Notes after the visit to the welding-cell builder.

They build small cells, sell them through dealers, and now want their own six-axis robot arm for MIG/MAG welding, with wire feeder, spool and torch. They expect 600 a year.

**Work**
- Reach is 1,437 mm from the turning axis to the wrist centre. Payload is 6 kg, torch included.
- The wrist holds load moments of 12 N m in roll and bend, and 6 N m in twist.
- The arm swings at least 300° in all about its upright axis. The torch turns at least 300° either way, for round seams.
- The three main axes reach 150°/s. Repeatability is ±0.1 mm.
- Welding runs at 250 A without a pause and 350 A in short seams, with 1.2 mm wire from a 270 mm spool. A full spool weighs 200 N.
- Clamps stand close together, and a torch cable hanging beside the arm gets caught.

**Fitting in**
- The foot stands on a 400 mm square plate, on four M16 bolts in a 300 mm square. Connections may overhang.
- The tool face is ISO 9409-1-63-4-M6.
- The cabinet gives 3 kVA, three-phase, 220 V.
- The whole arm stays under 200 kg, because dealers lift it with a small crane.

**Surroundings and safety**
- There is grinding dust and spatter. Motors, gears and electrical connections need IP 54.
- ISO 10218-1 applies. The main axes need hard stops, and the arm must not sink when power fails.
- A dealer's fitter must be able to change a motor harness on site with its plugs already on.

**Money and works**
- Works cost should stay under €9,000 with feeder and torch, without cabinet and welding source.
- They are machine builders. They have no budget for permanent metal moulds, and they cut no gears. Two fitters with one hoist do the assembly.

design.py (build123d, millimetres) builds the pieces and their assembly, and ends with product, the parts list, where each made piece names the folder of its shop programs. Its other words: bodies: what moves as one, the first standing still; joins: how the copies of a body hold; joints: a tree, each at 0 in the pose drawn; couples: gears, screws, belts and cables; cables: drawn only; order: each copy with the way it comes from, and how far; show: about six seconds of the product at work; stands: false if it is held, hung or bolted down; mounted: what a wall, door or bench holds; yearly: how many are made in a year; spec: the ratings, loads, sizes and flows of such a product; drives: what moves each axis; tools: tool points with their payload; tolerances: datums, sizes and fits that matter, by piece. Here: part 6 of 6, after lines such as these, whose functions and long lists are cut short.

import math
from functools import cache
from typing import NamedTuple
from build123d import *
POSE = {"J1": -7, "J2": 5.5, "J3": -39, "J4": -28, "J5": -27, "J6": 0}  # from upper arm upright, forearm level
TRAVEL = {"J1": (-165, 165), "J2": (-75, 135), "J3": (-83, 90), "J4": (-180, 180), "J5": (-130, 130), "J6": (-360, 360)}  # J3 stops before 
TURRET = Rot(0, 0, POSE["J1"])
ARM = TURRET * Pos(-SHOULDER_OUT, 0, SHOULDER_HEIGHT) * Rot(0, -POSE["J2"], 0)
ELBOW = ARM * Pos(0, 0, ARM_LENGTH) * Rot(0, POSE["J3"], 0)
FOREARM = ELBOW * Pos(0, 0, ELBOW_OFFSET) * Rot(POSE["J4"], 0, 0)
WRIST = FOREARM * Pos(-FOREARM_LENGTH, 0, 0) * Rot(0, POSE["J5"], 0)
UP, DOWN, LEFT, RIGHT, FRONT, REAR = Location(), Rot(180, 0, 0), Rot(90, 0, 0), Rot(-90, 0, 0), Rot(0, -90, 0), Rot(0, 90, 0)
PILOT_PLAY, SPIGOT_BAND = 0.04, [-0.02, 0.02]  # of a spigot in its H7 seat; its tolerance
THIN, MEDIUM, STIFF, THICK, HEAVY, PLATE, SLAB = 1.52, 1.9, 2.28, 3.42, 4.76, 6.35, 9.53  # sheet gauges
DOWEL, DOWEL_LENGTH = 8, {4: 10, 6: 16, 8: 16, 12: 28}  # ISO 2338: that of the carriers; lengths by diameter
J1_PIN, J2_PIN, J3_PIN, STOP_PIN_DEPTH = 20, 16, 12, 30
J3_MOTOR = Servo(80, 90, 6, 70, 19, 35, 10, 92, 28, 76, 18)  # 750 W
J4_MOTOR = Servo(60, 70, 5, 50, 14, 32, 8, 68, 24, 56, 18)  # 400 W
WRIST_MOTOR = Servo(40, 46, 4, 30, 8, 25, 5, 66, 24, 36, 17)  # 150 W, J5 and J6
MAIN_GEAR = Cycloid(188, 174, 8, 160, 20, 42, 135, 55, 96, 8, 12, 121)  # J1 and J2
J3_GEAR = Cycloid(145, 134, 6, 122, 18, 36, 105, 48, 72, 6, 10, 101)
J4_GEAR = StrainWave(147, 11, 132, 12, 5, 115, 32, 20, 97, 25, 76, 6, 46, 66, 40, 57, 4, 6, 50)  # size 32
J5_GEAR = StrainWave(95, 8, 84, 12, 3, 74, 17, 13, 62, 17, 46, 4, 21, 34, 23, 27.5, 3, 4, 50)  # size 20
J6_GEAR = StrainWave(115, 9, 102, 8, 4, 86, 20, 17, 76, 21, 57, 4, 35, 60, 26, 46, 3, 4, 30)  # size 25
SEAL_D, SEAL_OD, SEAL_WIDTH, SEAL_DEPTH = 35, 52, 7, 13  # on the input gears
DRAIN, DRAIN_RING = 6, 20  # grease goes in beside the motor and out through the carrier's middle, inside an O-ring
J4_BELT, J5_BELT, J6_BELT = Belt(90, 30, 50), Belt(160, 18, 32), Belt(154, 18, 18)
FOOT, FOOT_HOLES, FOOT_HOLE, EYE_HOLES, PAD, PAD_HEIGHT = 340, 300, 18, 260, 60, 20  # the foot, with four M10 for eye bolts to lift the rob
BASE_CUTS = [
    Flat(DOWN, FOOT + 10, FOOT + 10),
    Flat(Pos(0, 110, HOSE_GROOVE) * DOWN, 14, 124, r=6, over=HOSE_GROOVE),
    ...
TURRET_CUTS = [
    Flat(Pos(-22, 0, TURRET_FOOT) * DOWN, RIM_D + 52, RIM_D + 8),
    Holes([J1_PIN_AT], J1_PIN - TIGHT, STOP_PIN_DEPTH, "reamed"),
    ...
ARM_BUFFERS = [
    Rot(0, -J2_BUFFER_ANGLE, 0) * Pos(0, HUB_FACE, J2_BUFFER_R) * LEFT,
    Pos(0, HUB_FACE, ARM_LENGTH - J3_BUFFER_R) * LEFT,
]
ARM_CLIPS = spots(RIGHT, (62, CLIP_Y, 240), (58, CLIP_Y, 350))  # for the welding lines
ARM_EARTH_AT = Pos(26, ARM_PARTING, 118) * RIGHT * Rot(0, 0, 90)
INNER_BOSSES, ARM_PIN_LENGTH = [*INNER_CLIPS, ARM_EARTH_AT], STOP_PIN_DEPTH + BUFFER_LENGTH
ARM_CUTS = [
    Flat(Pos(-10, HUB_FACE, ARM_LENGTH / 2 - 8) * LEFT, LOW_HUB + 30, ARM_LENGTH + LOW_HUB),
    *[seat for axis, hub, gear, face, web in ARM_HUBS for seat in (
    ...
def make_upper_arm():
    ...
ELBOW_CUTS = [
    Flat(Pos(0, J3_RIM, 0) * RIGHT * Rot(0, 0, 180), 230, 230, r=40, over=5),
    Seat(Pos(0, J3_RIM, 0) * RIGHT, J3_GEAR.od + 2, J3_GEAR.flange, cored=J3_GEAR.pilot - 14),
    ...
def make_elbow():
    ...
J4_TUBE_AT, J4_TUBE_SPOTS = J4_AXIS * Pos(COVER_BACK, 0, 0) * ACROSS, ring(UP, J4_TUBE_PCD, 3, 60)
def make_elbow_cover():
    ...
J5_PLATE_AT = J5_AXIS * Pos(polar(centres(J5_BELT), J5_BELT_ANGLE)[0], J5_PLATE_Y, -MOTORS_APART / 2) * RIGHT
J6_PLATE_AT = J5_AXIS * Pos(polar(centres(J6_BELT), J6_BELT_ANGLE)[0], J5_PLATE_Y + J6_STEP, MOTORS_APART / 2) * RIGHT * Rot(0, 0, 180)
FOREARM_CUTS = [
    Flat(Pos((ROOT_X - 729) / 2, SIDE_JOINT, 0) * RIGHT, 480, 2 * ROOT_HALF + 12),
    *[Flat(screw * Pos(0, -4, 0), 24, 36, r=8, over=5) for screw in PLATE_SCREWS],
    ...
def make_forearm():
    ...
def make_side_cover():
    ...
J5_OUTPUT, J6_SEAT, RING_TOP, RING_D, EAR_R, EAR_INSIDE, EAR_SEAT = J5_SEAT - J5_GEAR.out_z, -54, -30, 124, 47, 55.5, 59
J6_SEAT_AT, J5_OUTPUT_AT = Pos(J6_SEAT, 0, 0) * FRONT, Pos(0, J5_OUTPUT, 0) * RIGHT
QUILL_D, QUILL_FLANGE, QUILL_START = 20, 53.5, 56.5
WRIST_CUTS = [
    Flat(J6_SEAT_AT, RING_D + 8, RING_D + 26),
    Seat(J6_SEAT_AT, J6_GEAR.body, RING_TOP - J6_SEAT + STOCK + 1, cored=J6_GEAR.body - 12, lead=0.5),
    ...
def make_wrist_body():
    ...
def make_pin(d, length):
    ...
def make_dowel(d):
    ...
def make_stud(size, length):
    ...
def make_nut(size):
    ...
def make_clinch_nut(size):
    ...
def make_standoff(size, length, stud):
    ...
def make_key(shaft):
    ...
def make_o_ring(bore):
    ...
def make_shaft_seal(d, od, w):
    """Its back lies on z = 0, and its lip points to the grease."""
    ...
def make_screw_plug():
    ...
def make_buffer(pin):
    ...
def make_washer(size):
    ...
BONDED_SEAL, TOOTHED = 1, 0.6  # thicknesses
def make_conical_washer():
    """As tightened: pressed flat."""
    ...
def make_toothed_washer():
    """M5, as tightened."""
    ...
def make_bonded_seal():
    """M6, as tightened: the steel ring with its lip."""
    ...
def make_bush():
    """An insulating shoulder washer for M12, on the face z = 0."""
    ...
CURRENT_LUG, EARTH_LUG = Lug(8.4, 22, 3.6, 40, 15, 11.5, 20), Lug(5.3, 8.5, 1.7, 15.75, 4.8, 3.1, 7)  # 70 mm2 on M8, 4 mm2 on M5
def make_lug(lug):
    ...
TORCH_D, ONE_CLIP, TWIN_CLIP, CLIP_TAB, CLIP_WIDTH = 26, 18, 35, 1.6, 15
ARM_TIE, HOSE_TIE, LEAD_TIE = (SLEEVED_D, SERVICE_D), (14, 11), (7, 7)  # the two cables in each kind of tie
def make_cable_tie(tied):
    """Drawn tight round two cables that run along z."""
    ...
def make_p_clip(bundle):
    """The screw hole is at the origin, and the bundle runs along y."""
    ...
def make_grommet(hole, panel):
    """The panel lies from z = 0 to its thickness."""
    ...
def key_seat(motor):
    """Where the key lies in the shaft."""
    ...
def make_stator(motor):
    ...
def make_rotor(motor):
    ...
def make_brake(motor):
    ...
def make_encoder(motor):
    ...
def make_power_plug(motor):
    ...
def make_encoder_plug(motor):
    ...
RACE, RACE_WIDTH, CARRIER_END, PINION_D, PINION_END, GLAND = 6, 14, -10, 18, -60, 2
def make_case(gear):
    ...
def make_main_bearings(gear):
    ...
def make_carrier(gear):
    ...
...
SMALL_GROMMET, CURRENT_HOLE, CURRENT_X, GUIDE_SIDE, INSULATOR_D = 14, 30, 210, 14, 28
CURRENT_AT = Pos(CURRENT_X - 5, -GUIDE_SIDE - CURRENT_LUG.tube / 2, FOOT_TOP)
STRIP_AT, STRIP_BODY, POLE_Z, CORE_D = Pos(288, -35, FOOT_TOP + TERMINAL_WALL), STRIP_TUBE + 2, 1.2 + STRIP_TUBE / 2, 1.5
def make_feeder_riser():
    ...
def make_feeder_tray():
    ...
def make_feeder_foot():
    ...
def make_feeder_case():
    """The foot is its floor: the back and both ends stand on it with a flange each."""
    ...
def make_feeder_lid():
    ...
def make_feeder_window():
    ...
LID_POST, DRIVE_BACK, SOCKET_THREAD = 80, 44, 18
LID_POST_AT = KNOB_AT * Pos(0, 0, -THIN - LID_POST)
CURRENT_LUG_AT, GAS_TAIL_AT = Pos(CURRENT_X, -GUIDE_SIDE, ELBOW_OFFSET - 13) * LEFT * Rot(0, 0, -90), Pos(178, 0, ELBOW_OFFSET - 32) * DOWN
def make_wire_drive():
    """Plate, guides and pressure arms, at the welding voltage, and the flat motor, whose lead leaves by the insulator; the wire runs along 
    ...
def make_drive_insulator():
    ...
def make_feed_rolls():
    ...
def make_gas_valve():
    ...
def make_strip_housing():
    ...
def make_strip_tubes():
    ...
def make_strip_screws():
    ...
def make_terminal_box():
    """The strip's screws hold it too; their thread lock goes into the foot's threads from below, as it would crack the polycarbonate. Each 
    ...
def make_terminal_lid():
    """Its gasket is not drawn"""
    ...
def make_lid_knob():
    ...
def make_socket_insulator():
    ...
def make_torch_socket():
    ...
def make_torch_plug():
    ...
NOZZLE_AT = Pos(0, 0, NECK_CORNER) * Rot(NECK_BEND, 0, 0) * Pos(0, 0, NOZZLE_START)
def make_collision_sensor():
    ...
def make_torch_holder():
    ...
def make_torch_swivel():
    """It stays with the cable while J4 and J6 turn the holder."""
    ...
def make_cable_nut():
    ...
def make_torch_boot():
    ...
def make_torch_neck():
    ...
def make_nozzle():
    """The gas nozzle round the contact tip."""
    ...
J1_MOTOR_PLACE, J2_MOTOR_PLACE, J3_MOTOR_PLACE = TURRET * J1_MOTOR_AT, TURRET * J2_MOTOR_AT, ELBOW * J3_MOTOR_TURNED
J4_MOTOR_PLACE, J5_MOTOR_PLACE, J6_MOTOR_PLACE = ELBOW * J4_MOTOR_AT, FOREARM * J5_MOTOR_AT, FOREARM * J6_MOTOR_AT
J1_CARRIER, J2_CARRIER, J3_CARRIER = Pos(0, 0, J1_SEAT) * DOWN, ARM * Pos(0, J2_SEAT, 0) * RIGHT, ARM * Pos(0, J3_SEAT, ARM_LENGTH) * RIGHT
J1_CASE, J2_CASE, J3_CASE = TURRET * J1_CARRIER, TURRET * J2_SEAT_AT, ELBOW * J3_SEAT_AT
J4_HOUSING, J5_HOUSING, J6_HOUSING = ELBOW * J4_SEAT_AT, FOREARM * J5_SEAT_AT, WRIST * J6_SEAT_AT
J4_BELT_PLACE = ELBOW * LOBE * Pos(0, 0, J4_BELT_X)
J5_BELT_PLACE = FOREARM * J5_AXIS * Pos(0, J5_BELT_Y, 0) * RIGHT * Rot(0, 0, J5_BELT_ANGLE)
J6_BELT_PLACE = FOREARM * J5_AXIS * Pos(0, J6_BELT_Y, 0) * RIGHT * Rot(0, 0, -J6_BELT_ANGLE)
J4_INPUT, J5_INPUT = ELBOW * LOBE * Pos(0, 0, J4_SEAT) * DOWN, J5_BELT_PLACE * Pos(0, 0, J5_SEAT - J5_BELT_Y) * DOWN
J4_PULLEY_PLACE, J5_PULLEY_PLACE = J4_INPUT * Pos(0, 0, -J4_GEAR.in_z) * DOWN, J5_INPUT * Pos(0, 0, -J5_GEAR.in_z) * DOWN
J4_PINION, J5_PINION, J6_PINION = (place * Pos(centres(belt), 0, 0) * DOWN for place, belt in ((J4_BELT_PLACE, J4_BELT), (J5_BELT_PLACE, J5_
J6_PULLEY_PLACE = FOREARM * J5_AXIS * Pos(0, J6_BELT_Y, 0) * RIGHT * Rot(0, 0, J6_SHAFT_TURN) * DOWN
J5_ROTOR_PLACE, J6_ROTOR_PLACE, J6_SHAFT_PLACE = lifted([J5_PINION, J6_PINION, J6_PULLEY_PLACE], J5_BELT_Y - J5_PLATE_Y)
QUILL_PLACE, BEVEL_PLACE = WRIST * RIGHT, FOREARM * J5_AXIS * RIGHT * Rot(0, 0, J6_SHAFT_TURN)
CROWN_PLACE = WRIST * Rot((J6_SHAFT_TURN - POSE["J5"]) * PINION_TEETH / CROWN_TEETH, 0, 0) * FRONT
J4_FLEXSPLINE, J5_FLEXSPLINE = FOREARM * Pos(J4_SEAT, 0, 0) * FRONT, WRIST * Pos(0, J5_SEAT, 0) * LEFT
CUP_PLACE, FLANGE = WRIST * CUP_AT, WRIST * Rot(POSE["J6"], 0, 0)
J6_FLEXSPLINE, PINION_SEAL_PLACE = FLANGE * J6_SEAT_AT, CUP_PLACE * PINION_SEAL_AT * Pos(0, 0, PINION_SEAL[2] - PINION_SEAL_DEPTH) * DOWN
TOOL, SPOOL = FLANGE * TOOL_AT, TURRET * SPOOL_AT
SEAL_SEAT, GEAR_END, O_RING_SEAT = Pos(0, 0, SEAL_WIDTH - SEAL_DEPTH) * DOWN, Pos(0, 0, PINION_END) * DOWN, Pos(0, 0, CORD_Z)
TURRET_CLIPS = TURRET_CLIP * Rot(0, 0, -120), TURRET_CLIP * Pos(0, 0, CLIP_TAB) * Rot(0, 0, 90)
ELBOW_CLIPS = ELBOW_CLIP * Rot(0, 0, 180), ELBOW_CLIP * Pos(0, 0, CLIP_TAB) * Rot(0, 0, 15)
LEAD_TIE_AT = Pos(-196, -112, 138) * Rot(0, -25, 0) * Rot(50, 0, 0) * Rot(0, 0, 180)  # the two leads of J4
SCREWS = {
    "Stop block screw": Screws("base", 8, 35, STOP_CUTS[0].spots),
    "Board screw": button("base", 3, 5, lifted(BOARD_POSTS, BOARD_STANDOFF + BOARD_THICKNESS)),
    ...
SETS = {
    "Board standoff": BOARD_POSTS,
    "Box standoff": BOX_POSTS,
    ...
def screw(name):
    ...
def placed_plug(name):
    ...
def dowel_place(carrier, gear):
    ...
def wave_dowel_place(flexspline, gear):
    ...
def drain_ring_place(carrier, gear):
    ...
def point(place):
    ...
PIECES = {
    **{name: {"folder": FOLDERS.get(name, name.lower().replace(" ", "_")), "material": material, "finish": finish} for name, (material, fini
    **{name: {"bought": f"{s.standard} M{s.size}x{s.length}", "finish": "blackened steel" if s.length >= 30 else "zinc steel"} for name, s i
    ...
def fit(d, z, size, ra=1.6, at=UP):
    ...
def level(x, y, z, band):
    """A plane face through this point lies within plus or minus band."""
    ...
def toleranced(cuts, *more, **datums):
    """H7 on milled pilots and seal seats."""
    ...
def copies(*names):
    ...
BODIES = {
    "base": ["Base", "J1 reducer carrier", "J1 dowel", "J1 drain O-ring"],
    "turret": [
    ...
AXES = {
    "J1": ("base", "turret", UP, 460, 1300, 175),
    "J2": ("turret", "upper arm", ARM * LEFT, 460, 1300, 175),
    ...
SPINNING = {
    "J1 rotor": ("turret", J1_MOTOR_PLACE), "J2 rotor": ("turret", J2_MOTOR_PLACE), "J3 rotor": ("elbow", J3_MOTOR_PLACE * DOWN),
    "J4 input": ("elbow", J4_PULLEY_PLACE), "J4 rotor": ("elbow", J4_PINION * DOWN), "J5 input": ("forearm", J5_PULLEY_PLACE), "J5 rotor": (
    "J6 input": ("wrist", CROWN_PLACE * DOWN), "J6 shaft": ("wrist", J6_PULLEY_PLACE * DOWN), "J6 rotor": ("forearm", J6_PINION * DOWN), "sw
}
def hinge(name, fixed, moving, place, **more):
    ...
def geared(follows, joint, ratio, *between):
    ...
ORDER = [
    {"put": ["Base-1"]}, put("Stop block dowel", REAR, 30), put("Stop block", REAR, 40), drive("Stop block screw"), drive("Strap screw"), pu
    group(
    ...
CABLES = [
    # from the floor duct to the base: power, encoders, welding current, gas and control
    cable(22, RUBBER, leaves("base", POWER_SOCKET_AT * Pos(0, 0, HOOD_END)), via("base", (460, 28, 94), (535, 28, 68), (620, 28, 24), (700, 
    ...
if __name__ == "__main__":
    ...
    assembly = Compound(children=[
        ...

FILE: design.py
        TURRET * make_harness_bracket(),  # Harness bracket-1
        TURRET * TURRET_LOOP_CLIPS["power"] * make_loop_clip("power"),  # Turret power clip-1
        TURRET * TURRET_LOOP_CLIPS["encoder"] * make_loop_clip("encoder"),  # Turret encoder clip-1
        TURRET * TURRET_LOOP_CLIPS["welding"] * make_loop_clip("welding"),  # Turret welding clip-1
        TURRET * TURRET_LOOP_CLIPS["service"] * make_loop_clip("service"),  # Turret service clip-1
        *[place * screw("Harness bracket screw with thread lock") for place in SETS["Harness bracket screw with thread lock"]],  # Harness bracket screw with thread lock
        *[place * screw("Bracket clip screw with thread lock") for place in SETS["Bracket clip screw with thread lock"]],  # Bracket clip screw with thread lock
        *[place * screw("Turret junction screw with thread lock") for place in SETS["Turret junction screw with thread lock"]],  # Turret junction screw with thread lock
        TURRET * make_turret_box(),  # Turret box-1
        TURRET * TURRET_JUNCTION_AT * make_junction(TURRET_JUNCTION, TURRET_WELLS, TURRET_SOCKETS, TURRET_OUTLETS.values()),  # Turret junction-1
        placed_plug("Turret trunk plug"),  # Turret trunk plug-1
        placed_plug("Encoder trunk plug"),  # Encoder trunk plug-1

        placed_plug("Arm trunk plug"),  # Arm trunk plug-1
        TURRET * make_slot_trim(-1),  # Left slot trim-1
        TURRET * make_slot_trim(1),  # Right slot trim-1
        TURRET * TURRET_EARTH_AT * Pos(0, 0, -THIN) * make_stud(5, 10),  # Turret earth stud-1
        TURRET * TURRET_EARTH_AT * make_lug(EARTH_LUG),  # Turret earth terminal-1
        TURRET * TURRET_EARTH_AT * Pos(0, 0, EARTH_LUG.palm) * make_toothed_washer(),  # Turret earth toothed washer-1
        TURRET * TURRET_EARTH_AT * Pos(0, 0, EARTH_LUG.palm + TOOTHED) * make_nut(5),  # Turret earth nut-1
        TURRET * TURRET_CLIPS[0] * make_p_clip(ONE_CLIP),  # Turret clip-1
        TURRET * TURRET_CLIPS[1] * make_p_clip(TWIN_CLIP),  # Turret twin clip-1
        *[place * make_cable_tie(HOSE_TIE) for place in SETS["Hose tie"]],  # Hose tie
        *[place * screw("Turret clip screw with thread lock") for place in SETS["Turret clip screw with thread lock"]],  # Turret clip screw with thread lock
        *[place * screw("Rim screw with thread lock") for place in SETS["Rim screw with thread lock"]],  # Rim screw with thread lock
        *[place * screw("Turret box screw with thread lock") for place in SETS["Turret box screw with thread lock"]],  # Turret box screw with thread lock
        TURRET * make_spool_bracket(),  # Spool bracket-1
        TURRET * make_conduit_post(),  # Conduit post-1
        SPOOL * make_spool_guard(),  # Spool guard-1
        SPOOL * make_spindle(),  # Spindle-1
        SPOOL * make_spool_hub(),  # Spool hub-1
        SPOOL * make_spool(),  # Spool-1
        SPOOL * make_wire_coil(),  # Wire coil-1
        SPOOL * make_spool_nut(),  # Spool nut-1
        TURRET * POST_COUPLING_AT * make_coupling(POST_COUPLING),  # Post coupling-1
        TURRET * POST_COUPLING_AT * make_coupling_sleeve(POST_COUPLING),  # Post coupling sleeve-1
        TURRET * POST_NUT_AT * make_nut(12),  # Coupling nut with thread lock-1
        *[place * make_bush() for place in SETS["Post bush"]],  # Post bush
        SPOOL * make_washer(12),  # Spindle washer-1
        *[place * make_washer(5) for place in SETS["Guard washer"]],  # Guard washer
        *[place * screw("Guard screw with nylon patch") for place in SETS["Guard screw with nylon patch"]],  # Guard screw with nylon patch
        *[place * screw("Bracket screw with thread lock") for place in SETS["Bracket screw with thread lock"]],  # Bracket screw with thread lock
        *[place * screw("Post screw with thread lock") for place in SETS["Post screw with thread lock"]],  # Post screw with thread lock
        *[place * screw("Spindle screw with nylon patch") for place in SETS["Spindle screw with nylon patch"]],  # Spindle screw with nylon patch
        ARM * make_upper_arm(),  # Upper arm-1
        ARM * ARM_BUFFERS[0] * Pos(0, 0, -STOP_PIN_DEPTH) * make_pin(J2_PIN, ARM_PIN_LENGTH),  # J2 stop pin-1
        ARM * ARM_BUFFERS[0] * make_buffer(J2_PIN),  # J2 buffer-1
        ARM * ARM_BUFFERS[1] * Pos(0, 0, -STOP_PIN_DEPTH) * make_pin(J3_PIN, ARM_PIN_LENGTH),  # J3 stop pin-1
        ARM * ARM_BUFFERS[1] * make_buffer(J3_PIN),  # J3 buffer-1
        *[place * make_screw_plug() for place in SETS["Arm drain plug"]],  # Arm drain plug
        *[place * make_p_clip(ONE_CLIP) for place in SETS["Harness clip"]],  # Harness clip
        ARM * ARM_CLIPS[0] * make_p_clip(TWIN_CLIP),  # Arm twin clip-1
        ARM * ARM_EARTH_AT * make_lug(EARTH_LUG),  # Arm earth terminal-1
        ARM * ARM_EARTH_AT * Pos(0, 0, EARTH_LUG.palm) * make_toothed_washer(),  # Arm earth toothed washer-1
        *[place * screw("Arm earth screw") for place in SETS["Arm earth screw"]],  # Arm earth screw
        *[place * make_cable_tie(ARM_TIE) for place in SETS["Cable tie"]],  # Cable tie
        *[place * screw("Clip screw with thread lock") for place in SETS["Clip screw with thread lock"]],  # Clip screw with thread lock
        ELBOW * make_elbow(),  # Elbow-1
        J3_CASE * make_case(J3_GEAR),  # J3 reducer case-1
        J3_CASE * make_main_bearings(J3_GEAR),  # J3 main bearings-1
        J3_CARRIER * make_carrier(J3_GEAR),  # J3 reducer carrier-1
        J3_MOTOR_PLACE * make_input_gear(),  # J3 input gear-1
        J3_CASE * O_RING_SEAT * make_o_ring(J3_GEAR.pilot - 2 * GLAND),  # J3 O-ring-1
        J3_MOTOR_PLACE * SEAL_SEAT * make_shaft_seal(SEAL_D, SEAL_OD, SEAL_WIDTH),  # J3 shaft seal-1
        dowel_place(J3_CARRIER, J3_GEAR) * make_dowel(DOWEL),  # J3 dowel-1
        drain_ring_place(J3_CARRIER, J3_GEAR) * make_o_ring(DRAIN_RING),  # J3 drain O-ring-1
        *[place * make_screw_plug() for place in SETS["J3 grease plug"]],  # J3 grease plug
        *[place * screw("J3 case screw") for place in SETS["J3 case screw"]],  # J3 case screw
        *[place * screw("J3 carrier screw") for place in SETS["J3 carrier screw"]],  # J3 carrier screw
        *[place * screw("J3 gear screw with thread lock") for place in SETS["J3 gear screw with thread lock"]],  # J3 gear screw with thread lock
        J3_MOTOR_PLACE * GEAR_END * make_bonded_seal(),  # J3 bonded seal-1
        J3_MOTOR_PLACE * make_stator(J3_MOTOR),  # J3 motor stator-1
        J3_MOTOR_PLACE * make_rotor(J3_MOTOR),  # J3 motor rotor-1
        J3_MOTOR_PLACE * make_brake(J3_MOTOR),  # J3 motor brake-1
        J3_MOTOR_PLACE * make_encoder(J3_MOTOR),  # J3 motor encoder-1
        J3_MOTOR_PLACE * make_power_plug(J3_MOTOR),  # J3 motor power plug-1
        J3_MOTOR_PLACE * make_encoder_plug(J3_MOTOR),  # J3 motor encoder plug-1
        J3_MOTOR_PLACE * key_seat(J3_MOTOR) * make_key(J3_MOTOR.shaft),  # J3 key-1
        *[place * screw("J3 motor screw") for place in SETS["J3 motor screw"]],  # J3 motor screw
        J4_HOUSING * make_wave_housing(J4_GEAR),  # J4 reducer housing-1
        J4_HOUSING * make_wave_bearing(J4_GEAR),  # J4 crossed roller bearing-1
        J4_FLEXSPLINE * make_wave_output(J4_GEAR),  # J4 flexspline-1
        wave_dowel_place(J4_FLEXSPLINE, J4_GEAR) * make_dowel(J4_GEAR.dowel),  # J4 dowel-1
        J4_INPUT * make_wave_generator(J4_GEAR),  # J4 wave generator-1
        *[place * screw("J4 housing screw") for place in SETS["J4 housing screw"]],  # J4 housing screw
        J4_MOTOR_PLACE * make_stator(J4_MOTOR),  # J4 motor stator-1
        J4_MOTOR_PLACE * make_rotor(J4_MOTOR),  # J4 motor rotor-1
        J4_MOTOR_PLACE * make_brake(J4_MOTOR),  # J4 motor brake-1
        J4_MOTOR_PLACE * make_encoder(J4_MOTOR),  # J4 motor encoder-1
        J4_MOTOR_PLACE * make_power_plug(J4_MOTOR),  # J4 motor power plug-1
        J4_MOTOR_PLACE * make_encoder_plug(J4_MOTOR),  # J4 motor encoder plug-1
        J4_MOTOR_PLACE * key_seat(J4_MOTOR) * make_key(J4_MOTOR.shaft),  # J4 key-1
        *[place * screw("J4 motor screw with thread lock") for place in SETS["J4 motor screw with thread lock"]],  # J4 motor screw with thread lock
        J4_PULLEY_PLACE * make_j4_pulley(),  # J4 pulley-1
        J4_PINION * make_motor_pulley(J4_BELT, J4_MOTOR),  # J4 motor pulley-1
        J4_BELT_PLACE * make_belt(J4_BELT),  # J4 belt-1
        ELBOW * make_j4_motor_plate(),  # J4 motor plate-1
        *[place * screw("J4 pulley screw with thread lock") for place in SETS["J4 pulley screw with thread lock"]],  # J4 pulley screw with thread lock
        *[place * screw("J4 set screw with thread lock") for place in SETS["J4 set screw with thread lock"]],  # J4 set screw with thread lock
        *[place * screw("J4 plate screw with thread lock") for place in SETS["J4 plate screw with thread lock"]],  # J4 plate screw with thread lock
        J4_HOUSING * make_j4_nose_ring(),  # J4 nose ring-1
        ELBOW * make_elbow_cover(),  # Elbow cover-1
        ELBOW * J4_TUBE_AT * make_j4_guide_tube(),  # J4 guide tube-1
        ELBOW * LINER_FLANGE_AT * make_liner_flange(),  # Liner flange-1
        ELBOW * LINER_FLANGE_AT * make_liner_tube(),  # Liner tube-1
        ELBOW * LINER_FLANGE_AT * Pos(0, 0, ELBOW_TIE_Z) * make_liner_tie(),  # Elbow liner tie-1
        ELBOW * ELBOW_JUNCTION_AT * make_junction(ELBOW_JUNCTION, ELBOW_WELLS, ELBOW_SOCKETS),  # Elbow junction-1
        placed_plug("Elbow trunk plug"),  # Elbow trunk plug-1
        placed_plug("J3 power lead plug"),  # J3 power lead plug-1
        placed_plug("J3 encoder lead plug"),  # J3 encoder lead plug-1
        placed_plug("J4 power lead plug"),  # J4 power lead plug-1
        placed_plug("J4 encoder lead plug"),  # J4 encoder lead plug-1
        placed_plug("J5 power lead plug"),  # J5 power lead plug-1
        placed_plug("J5 encoder lead plug"),  # J5 encoder lead plug-1
        placed_plug("J6 power lead plug"),  # J6 power lead plug-1
        placed_plug("J6 encoder lead plug"),  # J6 encoder lead plug-1
        ELBOW * ELBOW_CLIPS[0] * make_p_clip(ONE_CLIP),  # Elbow clip-1
        ELBOW * ELBOW_CLIPS[1] * make_p_clip(TWIN_CLIP),  # Elbow twin clip-1
        ELBOW * LEAD_TIE_AT * make_cable_tie(LEAD_TIE),  # Lead tie-1
        *[place * screw("Elbow clip screw with thread lock") for place in SETS["Elbow clip screw with thread lock"]],  # Elbow clip screw with thread lock
        *[place * screw("Elbow cover screw") for place in SETS["Elbow cover screw"]],  # Elbow cover screw
        *[place * screw("Guide tube screw with thread lock") for place in SETS["Guide tube screw with thread lock"]],  # Guide tube screw with thread lock
        *[place * screw("Junction screw with thread lock") for place in SETS["Junction screw with thread lock"]],  # Junction screw with thread lock
        ELBOW * make_feeder_riser(),  # Feeder riser-1
        ELBOW * make_feeder_tray(),  # Feeder tray-1
        ELBOW * make_feeder_foot(),  # Feeder foot-1
        ELBOW * make_feeder_case(),  # Feeder case-1
        ELBOW * make_feeder_lid(),  # Feeder lid-1
        ELBOW * WINDOW_SEAT * make_feeder_window(),  # Feeder window-1
        ELBOW * KNOB_AT * make_lid_knob(),  # Lid knob-1
        ELBOW * FEEDER_AT * make_wire_drive(),  # Wire drive-1
        ELBOW * FEEDER_AT * make_feed_rolls(),  # Feed rolls-1
        ELBOW * FEEDER_AT * make_drive_insulator(),  # Drive insulator-1
        ELBOW * LID_POST_AT * make_standoff(5, LID_POST, 8),  # Lid post-1
        ELBOW * CURRENT_LUG_AT * make_lug(CURRENT_LUG),  # Current terminal-1
        *[place * make_conical_washer() for place in SETS["Current washer"]],  # Current washer
        *[place * screw("Current screw") for place in SETS["Current screw"]],  # Current screw
        ELBOW * VALVE_AT * make_gas_valve(),  # Gas valve-1
        ELBOW * STRIP_AT * make_terminal_box(),  # Terminal box-1
        ELBOW * STRIP_AT * make_terminal_lid(),  # Terminal lid-1
        ELBOW * STRIP_AT * make_strip_housing(),  # Terminal strip-1
        ELBOW * STRIP_AT * make_strip_tubes(),  # Strip tubes-1
        ELBOW * STRIP_AT * make_strip_screws(),  # Strip clamp screws-1
        *[place * screw("Strip screw with thread lock") for place in SETS["Strip screw with thread lock"]],  # Strip screw with thread lock
        ELBOW * TORCH_SOCKET_AT * make_torch_socket(),  # Torch socket-1
        ELBOW * TORCH_SOCKET_AT * make_socket_insulator(),  # Socket insulator-1
        ELBOW * INLET_BUSH * make_bush(),  # Inlet bush-1
        ELBOW * TORCH_SOCKET_AT * make_torch_plug(),  # Torch plug-1
        ELBOW * INLET_AT * make_coupling(FEEDER_COUPLING),  # Feeder coupling-1
        ELBOW * INLET_AT * make_coupling_sleeve(FEEDER_COUPLING),  # Feeder coupling sleeve-1
        *[place * make_clinch_nut(5) for place in SETS["Case clinch nut"]],  # Case clinch nut
        *[place * make_clinch_nut(5) for place in SETS["Foot clinch nut"]],  # Foot clinch nut
        ELBOW * CURRENT_AT * Pos(0, 0, -STIFF) * make_grommet(CURRENT_HOLE, STIFF),  # Current grommet-1
        *[place * make_grommet(SMALL_GROMMET, THIN) for place in SETS["Case grommet"]],  # Case grommet
        *[place * screw("Riser screw with thread lock") for place in SETS["Riser screw with thread lock"]],  # Riser screw with thread lock
        *[place * screw("Tray screw with thread lock") for place in SETS["Tray screw with thread lock"]],  # Tray screw with thread lock
        *[place * screw("Left foot screw with thread lock") for place in SETS["Left foot screw with thread lock"]],  # Left foot screw with thread lock
        *[place * screw("Right foot screw with thread lock") for place in SETS["Right foot screw with thread lock"]],  # Right foot screw with thread lock
        *[place * screw("Feeder case screw with thread lock") for place in SETS["Feeder case screw with thread lock"]],  # Feeder case screw with thread lock
        *[place * screw("Wire drive screw with thread lock") for place in SETS["Wire drive screw with thread lock"]],  # Wire drive screw with thread lock
        *[place * screw("Valve screw with thread lock") for place in SETS["Valve screw with thread lock"]],  # Valve screw with thread lock
        FOREARM * make_forearm(),  # Forearm-1
        J5_HOUSING * make_wave_housing(J5_GEAR),  # J5 reducer housing-1
        J5_HOUSING * make_wave_bearing(J5_GEAR),  # J5 crossed roller bearing-1
        J5_FLEXSPLINE * make_wave_output(J5_GEAR),  # J5 flexspline-1
        wave_dowel_place(J5_FLEXSPLINE, J5_GEAR) * make_dowel(J5_GEAR.dowel),  # J5 dowel-1
        J5_INPUT * make_wave_generator(J5_GEAR),  # J5 wave generator-1
        *[place * screw("J5 housing screw") for place in SETS["J5 housing screw"]],  # J5 housing screw
        J5_MOTOR_PLACE * make_stator(WRIST_MOTOR),  # J5 motor stator-1
        J5_ROTOR_PLACE * make_rotor(WRIST_MOTOR),  # J5 motor rotor-1
        J5_MOTOR_PLACE * make_brake(WRIST_MOTOR),  # J5 motor brake-1
        J5_MOTOR_PLACE * make_encoder(WRIST_MOTOR),  # J5 motor encoder-1
        J5_MOTOR_PLACE * make_power_plug(WRIST_MOTOR),  # J5 motor power plug-1
        J5_MOTOR_PLACE * make_encoder_plug(WRIST_MOTOR),  # J5 motor encoder plug-1
        J5_ROTOR_PLACE * key_seat(WRIST_MOTOR) * make_key(WRIST_MOTOR.shaft),  # J5 key-1
        *[place * screw("J5 motor screw with thread lock") for place in SETS["J5 motor screw with thread lock"]],  # J5 motor screw with thread lock
        J5_PULLEY_PLACE * make_j5_pulley(),  # J5 pulley-1
        J5_PINION * make_motor_pulley(J5_BELT, WRIST_MOTOR),  # J5 motor pulley-1
        J5_BELT_PLACE * make_belt(J5_BELT),  # J5 belt-1
        FOREARM * J5_PLATE_AT * make_wrist_motor_plate(),  # J5 motor plate-1
        *[place * screw("J5 pulley screw with thread lock") for place in SETS["J5 pulley screw with thread lock"]],  # J5 pulley screw with thread lock
        *[place * screw("J5 set screw with thread lock") for place in SETS["J5 set screw with thread lock"]],  # J5 set screw with thread lock
        *[place * screw("J5 plate screw with thread lock") for place in SETS["J5 plate screw with thread lock"]],  # J5 plate screw with thread lock
        J6_MOTOR_PLACE * make_stator(WRIST_MOTOR),  # J6 motor stator-1
        J6_ROTOR_PLACE * make_rotor(WRIST_MOTOR),  # J6 motor rotor-1
        J6_MOTOR_PLACE * make_brake(WRIST_MOTOR),  # J6 motor brake-1
        J6_MOTOR_PLACE * make_encoder(WRIST_MOTOR),  # J6 motor encoder-1
        J6_MOTOR_PLACE * make_power_plug(WRIST_MOTOR),  # J6 motor power plug-1
        J6_MOTOR_PLACE * make_encoder_plug(WRIST_MOTOR),  # J6 motor encoder plug-1
        J6_ROTOR_PLACE * key_seat(WRIST_MOTOR) * make_key(WRIST_MOTOR.shaft),  # J6 key-1
        J6_PINION * make_motor_pulley(J6_BELT, WRIST_MOTOR),  # J6 motor pulley-1
        J6_BELT_PLACE * make_belt(J6_BELT),  # J6 belt-1
        FOREARM * J6_PLATE_AT * make_wrist_motor_plate(),  # J6 motor plate-1
        *[place * screw("J6 motor screw with thread lock") for place in SETS["J6 motor screw with thread lock"]],  # J6 motor screw with thread lock
        *[place * screw("J6 set screw with thread lock") for place in SETS["J6 set screw with thread lock"]],  # J6 set screw with thread lock
        *[place * screw("J6 plate screw with thread lock") for place in SETS["J6 plate screw with thread lock"]],  # J6 plate screw with thread lock
        FOREARM * make_side_cover(),  # Side cover-1
        FOREARM * make_front_cover(),  # Front cover-1
        FOREARM * TORCH_HOLE_AT * make_grommet(TORCH_HOLE, MEDIUM),  # Torch grommet-1
        FOREARM * FOREARM_LINER_AT * make_forearm_liner(),  # Forearm liner-1
        FOREARM * FOREARM_LINER_AT * Pos(0, 0, FOREARM_TIE_Z) * DOWN * make_liner_tie(),  # Forearm liner tie-1
        *[place * make_washer(6) for place in SETS["Forearm washer"]],  # Forearm washer
        *[place * screw("Forearm screw with thread lock") for place in SETS["Forearm screw with thread lock"]],  # Forearm screw with thread lock
        *[place * screw("Liner screw with thread lock") for place in SETS["Liner screw with thread lock"]],  # Liner screw with thread lock
        *[place * screw("Side cover screw") for place in SETS["Side cover screw"]],  # Side cover screw
        *[place * screw("Front cover screw") for place in SETS["Front cover screw"]],  # Front cover screw
        WRIST * make_wrist_body(),  # Wrist body-1
        QUILL_PLACE * make_j6_quill(),  # J6 quill-1
        *[place * make_outer_ring() for place in SETS["Quill bearing outer ring"]],  # Quill bearing outer ring
        *[place * make_inner_ring() for place in SETS["Quill bearing inner ring"]],  # Quill bearing inner ring
        J6_SHAFT_PLACE * make_j6_shaft(),  # J6 shaft-1
        J6_SHAFT_PLACE * key_seat(WRIST_MOTOR) * make_key(SHAFT_D),  # J6 shaft key-1
        J6_PULLEY_PLACE * make_motor_pulley(J6_BELT, WRIST_MOTOR),  # J6 shaft pulley-1
        QUILL_PLACE * Pos(0, 0, QUILL_START + BEARING_WIDTH) * make_shaft_spacer(SLEEVE),  # J6 shaft sleeve-1
        QUILL_PLACE * Pos(0, 0, QUILL_END) * make_shaft_spacer(SPACER),  # J6 shaft spacer-1
        BEVEL_PLACE * make_bevel_pinion(),  # J6 bevel pinion-1
        CROWN_PLACE * make_crown_wheel(),  # J6 crown wheel-1
        QUILL_PLACE * Pos(0, 0, PINION_BACK) * make_shaft_spacer(PINION_SHIM),  # Pinion shim-1
        CROWN_PLACE * Pos(0, 0, CROWN_BACK) * make_crown_shim(),  # Crown shim-1
        PINION_SEAL_PLACE * make_shaft_seal(*PINION_SEAL),  # J6 pinion seal-1
        CUP_PLACE * Pos(0, 0, TUBE_SEAL_Z) * DOWN * make_shaft_seal(*TUBE_SEAL),  # J6 tube seal-1
        *[place * screw("J6 shaft screw with thread lock") for place in SETS["J6 shaft screw with thread lock"]],  # J6 shaft screw with thread lock
        *[place * screw("Pinion screw with thread lock") for place in SETS["Pinion screw with thread lock"]],  # Pinion screw with thread lock
        *[place * screw("Crown screw with thread lock") for place in SETS["Crown screw with thread lock"]],  # Crown screw with thread lock
        J6_HOUSING * make_wave_housing(J6_GEAR),  # J6 reducer housing-1
        J6_HOUSING * make_wave_bearing(J6_GEAR),  # J6 crossed roller bearing-1
        J6_FLEXSPLINE * make_wave_output(J6_GEAR),  # J6 flexspline-1
        wave_dowel_place(J6_FLEXSPLINE, J6_GEAR) * make_dowel(J6_GEAR.dowel),  # J6 dowel-1
        CROWN_PLACE * Pos(0, 0, -J6_SEAT) * make_wave_generator(J6_GEAR),  # J6 wave generator-1
        *[place * screw("J6 housing screw") for place in SETS["J6 housing screw"]],  # J6 housing screw
        J6_HOUSING * make_j6_nose_ring(),  # J6 nose ring-1
        CUP_PLACE * make_wrist_cup(),  # Wrist cup-1
        CUP_PLACE * make_wrist_cap(),  # Wrist cap-1
        *[place * screw("Wrist screw with thread lock") for place in SETS["Wrist screw with thread lock"]],  # Wrist screw with thread lock
        *[place * screw("Wrist cap screw") for place in SETS["Wrist cap screw"]],  # Wrist cap screw
        FLANGE * FLANGE_AT * make_tool_flange(),  # Tool flange-1
        FLANGE * FLANGE_AT * make_j6_guide_tube(),  # J6 guide tube-1
        FLANGE * FLANGE_AT * Pos(0, 0, COLLAR + GLAND / 2) * make_o_ring(J6_TUBE_RING),  # J6 tube O-ring-1
        TOOL * make_collision_sensor(),  # Collision sensor-1
        TOOL * make_torch_holder(),  # Torch holder-1
        TOOL * make_torch_swivel(),  # Torch swivel-1
        TOOL * make_cable_nut(),  # Torch cable nut-1
        TOOL * make_torch_boot(),  # Torch boot-1
        TOOL * make_torch_neck(),  # Torch neck-1
        TOOL * NOZZLE_AT * make_nozzle(),  # Nozzle-1
        *[place * screw("Flange screw with thread lock") for place in SETS["Flange screw with thread lock"]],  # Flange screw with thread lock
        *[place * screw("Sensor screw with thread lock") for place in SETS["Sensor screw with thread lock"]],  # Sensor screw with thread lock
        *[place * screw("Holder screw with thread lock") for place in SETS["Holder screw with thread lock"]],  # Holder screw with thread lock
        *[place * screw("Neck clamp screw") for place in SETS["Neck clamp screw"]],  # Neck clamp screw
    ])

SHOW = [
    ((-6, 2.3, 2.7, -2, -4, 5, 45), 0.8, True), ((-12, 5, 6, -3, -7.5, 10, 90), 0.8, True), ((-5, -25, 25, 28, -25, -180, 90), 1, False), ((50, -22, 18, 60, -30, 100, 90), 1.1, False),
    ((58, -3.8, 2.3, 18, -18, 200, 90), 0.6, False), ((68.3, -1, 5.4, 21, -21, 194, 150), 1, True), ((30, -25, 25, 28, -20, 60, 150), 0.8, False), ((0, 0, 0, 0, 0, 0, 150), 0.8, False),
]
product = {
    "name": "Six-axis welding robot arm",
    "yearly": 600,
    "pieces": PIECES,
    "bodies": {body: copies(*names, *(name for name, screws in SCREWS.items() if screws.body == body)) for body, names in BODIES.items()},

    "joins": [
        *[[*copies(f"{joint} shaft seal", housing), "press"] for joint, housing in (("J1", "Turret"), ("J2", "Turret"), ("J3", "Elbow"))],
        *[[*copies(f"{joint} dowel", link), "press"] for joint, link in (("J1", "Base"), ("J2", "Upper arm"), ("J3", "Upper arm"), ("J4", "Forearm"), ("J5", "Wrist body"), ("J6", "Tool flange"), ("Stop block", "Base"))],
        *[[*copies(part, seat), "press"] for part, seat in (("J6 pinion seal", "Wrist cup"), ("J6 tube seal", "Wrist cap"), ("Torch boot", "Torch holder"))],
        *[[part, f"{sheet}-1", "press"] for name, sheet in (("Hatch clinch nut", "Connector box"), ("Board standoff", "Battery hatch")) for part in copies(name)],
        *[[trim, "Turret box-1", "glue"] for trim in copies("Left slot trim", "Right slot trim")],
        *[[nut, f"Feeder {sheet}-1", "press"] for sheet in ("case", "foot") for nut in copies(f"{sheet.title()} clinch nut")],
        *[[pin, f"{link}-1", "press"] for name, link in (("Turret stop pin", "Turret"), ("J2 stop pin", "Upper arm"), ("J3 stop pin", "Upper arm")) for pin in copies(name)],
        *[[*copies(f"{name} buffer", f"{name} stop pin"), "glue"] for name in ("Turret", "J2", "J3")],
        *[[grommet, "Feeder case-1", "snap"] for grommet in copies("Case grommet")],
        ["Box earth stud-1", "Connector box-1", "press"],
        ["Current grommet-1", "Feeder foot-1", "snap"],
        ["Terminal lid-1", "Terminal box-1", "snap"],
        ["Box gasket-1", "Base-1", "glue"],
        ["Hatch gasket-1", "Connector box-1", "glue"],
        ["Base grommet-1", "Base-1", "press"],
        ["Turret earth stud-1", "Turret box-1", "press"],
        ["Rating plate-1", "Connector box-1", "glue"],
        ["Liner tube-1", "Liner flange-1", "glue"],
        ["Elbow liner tie-1", "Liner flange-1", "tie"],
        ["Forearm liner tie-1", "Forearm liner-1", "tie"],
        ["Torch grommet-1", "Front cover-1", "snap"],
        ["Feeder window-1", "Feeder lid-1", "glue"],  # with an elastic adhesive
    ],
    # With the upper arm leaning back, the controller narrows J3's range further, to keep the feeder off the turret
    "joints": [
        *[hinge(name, fixed, moving, place, range=[end - POSE[name] for end in TRAVEL[name]]) for name, (fixed, moving, place, *_) in AXES.items()],
        *[hinge(name, fixed, name, place) for name, (fixed, place) in SPINNING.items()],
        hinge("spool", "turret", "spool", SPOOL, holds_by=["Spindle-1", "Spool hub-1"]),
    ],
    "couples": [
        geared("J1 rotor", "J1", -MAIN_GEAR.ratio, "J1 input gear", "J1 reducer carrier"),
        geared("J2 rotor", "J2", MAIN_GEAR.ratio, "J2 input gear", "J2 reducer carrier"),
        geared("J3 rotor", "J3", -J3_GEAR.ratio, "J3 input gear", "J3 reducer carrier"),
        *[geared(f"{joint} input", joint, -gear.ratio, f"{joint} wave generator", f"{joint} flexspline") for joint, gear in (("J4", J4_GEAR), ("J5", J5_GEAR), ("J6", J6_GEAR))],
        *[{"follows": f"{joint} rotor", "drive": f"{joint} input", "between": copies(f"{joint} motor pulley", f"{joint} pulley"), "belt": f"{joint} belt-1"} for joint in ("J4", "J5")],
        {"follows": "J6 shaft", "drive": "J6 input", "ratio": CROWN_TEETH / PINION_TEETH, "between": copies("J6 bevel pinion", "J6 crown wheel")},
        {"follows": "J6 rotor", "drive": "J6 shaft", "between": copies("J6 motor pulley", "J6 shaft pulley"), "belt": "J6 belt-1"},
    ],
    "drives": [
        {"joint": name, "by": copies(f"{name} motor stator", f"{name} motor rotor"), "rated": rated, "peak": peak, "speed": speed, "brake": True, **({"with": "J5"} if name == "J6" else {})}
        for name, (*_, rated, peak, speed) in AXES.items()
    ],
    "tools": [{"on": "Tool flange-1", "at": point(TOOL), "payload_kg": 6}],
    "cables": CABLES,
    "order": ORDER,
    "show": [
        {"move": dict(zip([*AXES, "spool"], values), swivel=-values[3] - values[5]), "seconds": seconds, "steady": welding} for values, seconds, welding in SHOW
    ],
    "tolerances": {
        **{name: toleranced(cuts) for name, cuts in (("Base", BASE_CUTS), ("Turret", TURRET_CUTS), ("Upper arm", ARM_CUTS), ("Elbow", ELBOW_CUTS), ("Forearm", FOREARM_CUTS))},
        # the two faces that place the bevel gears, so that their shims have range to spare
        "Wrist body": toleranced(
            WRIST_CUTS, fit(QUILL_D, -2, "H7", at=J5_OUTPUT_AT), level(J6_SEAT, -J6_GEAR.pcd / 2, 0, 0.05), level(QUILL_D * 0.75, EAR_SEAT, 0, 0.05),
            datums=[[QUILL_D * 0.75, J5_OUTPUT, 0], [J5_GEAR.out_d / 2, J5_OUTPUT + 1, 0]],
        ),
        "Tool flange": toleranced([], fit(TOOL_RECESS, TOOL_FACE - 3, "H7"), fit(TOOL_D, 5, "h8"), fit(J6_GEAR.out_d, -1.5, "H7"), fit(J6_TUBE_COLLAR, 1.5, "H8"), fit(TOOL_PIN, 6, "H7", at=Pos(TOOL_PCD / 2, 0, 0))),
        "Wrist cup": toleranced(CUP_CUTS, fit(J6_GEAR.body - PILOT_PLAY, -1.5, SPIGOT_BAND), fit(CUP_BORE, CUP_LENGTH - 1.5, "H8")),
        "Wrist cap": toleranced([], fit(CAP_SPIGOT_D, CUP_LENGTH - 1, SPIGOT_BAND), fit(TUBE_SEAL[1], CAP_FOOT + 2, "H8")),
        "J6 guide tube": toleranced([], fit(J6_TUBE_D, 4 - J6_TUBE_LENGTH, "h9", 0.8), fit(J6_TUBE_COLLAR - PILOT_PLAY, 1, SPIGOT_BAND)),
        "J6 quill": toleranced(
            [], fit(QUILL_SHANK, EAR_SEAT + 2, SPIGOT_BAND), *(fit(BEARING_OD, z, "H7", 0.8) for z in (QUILL_START + 2, QUILL_END - 2)),
            *(level(QUILL_BORE / 2 + 0.5, 0, z, 0.03) for z in (QUILL_START + BEARING_WIDTH, QUILL_END - BEARING_WIDTH)),
            datums=[[QUILL_D * 0.75, 0, EAR_SEAT], [QUILL_SHANK / 2, 0, EAR_SEAT + 2]],
        ),
        **{f"{joint} pulley": toleranced([], fit(gear.in_d, -1.5, "H8")) for joint, gear in (("J4", J4_GEAR), ("J5", J5_GEAR))},
    },
    "stands": False,
    "mounted": ["Base-1"],
    # IP 54 holds for the axes' motors, reducers, plugs, junctions, the connector box and the terminal box; the cable ways through the links are open, the welding cable's lug in the feeder lies bare, and the feed motor's class is to be confirmed
    "spec": {
        "grams": 169000, "volts": 220, "watts": 3000, "ip": 54, "mates": [["Tool flange-1", f"PCD {TOOL_PCD}"], ["Base-1", f"holes {FOOT_HOLES}"]],
        "loads": [{"on": "Spindle-1", "newtons": 200, "way": [0, 0, -1], "at": point(SPOOL * Pos(0, 0, SPOOL_END / 2))}],  # a full spool
    },
}
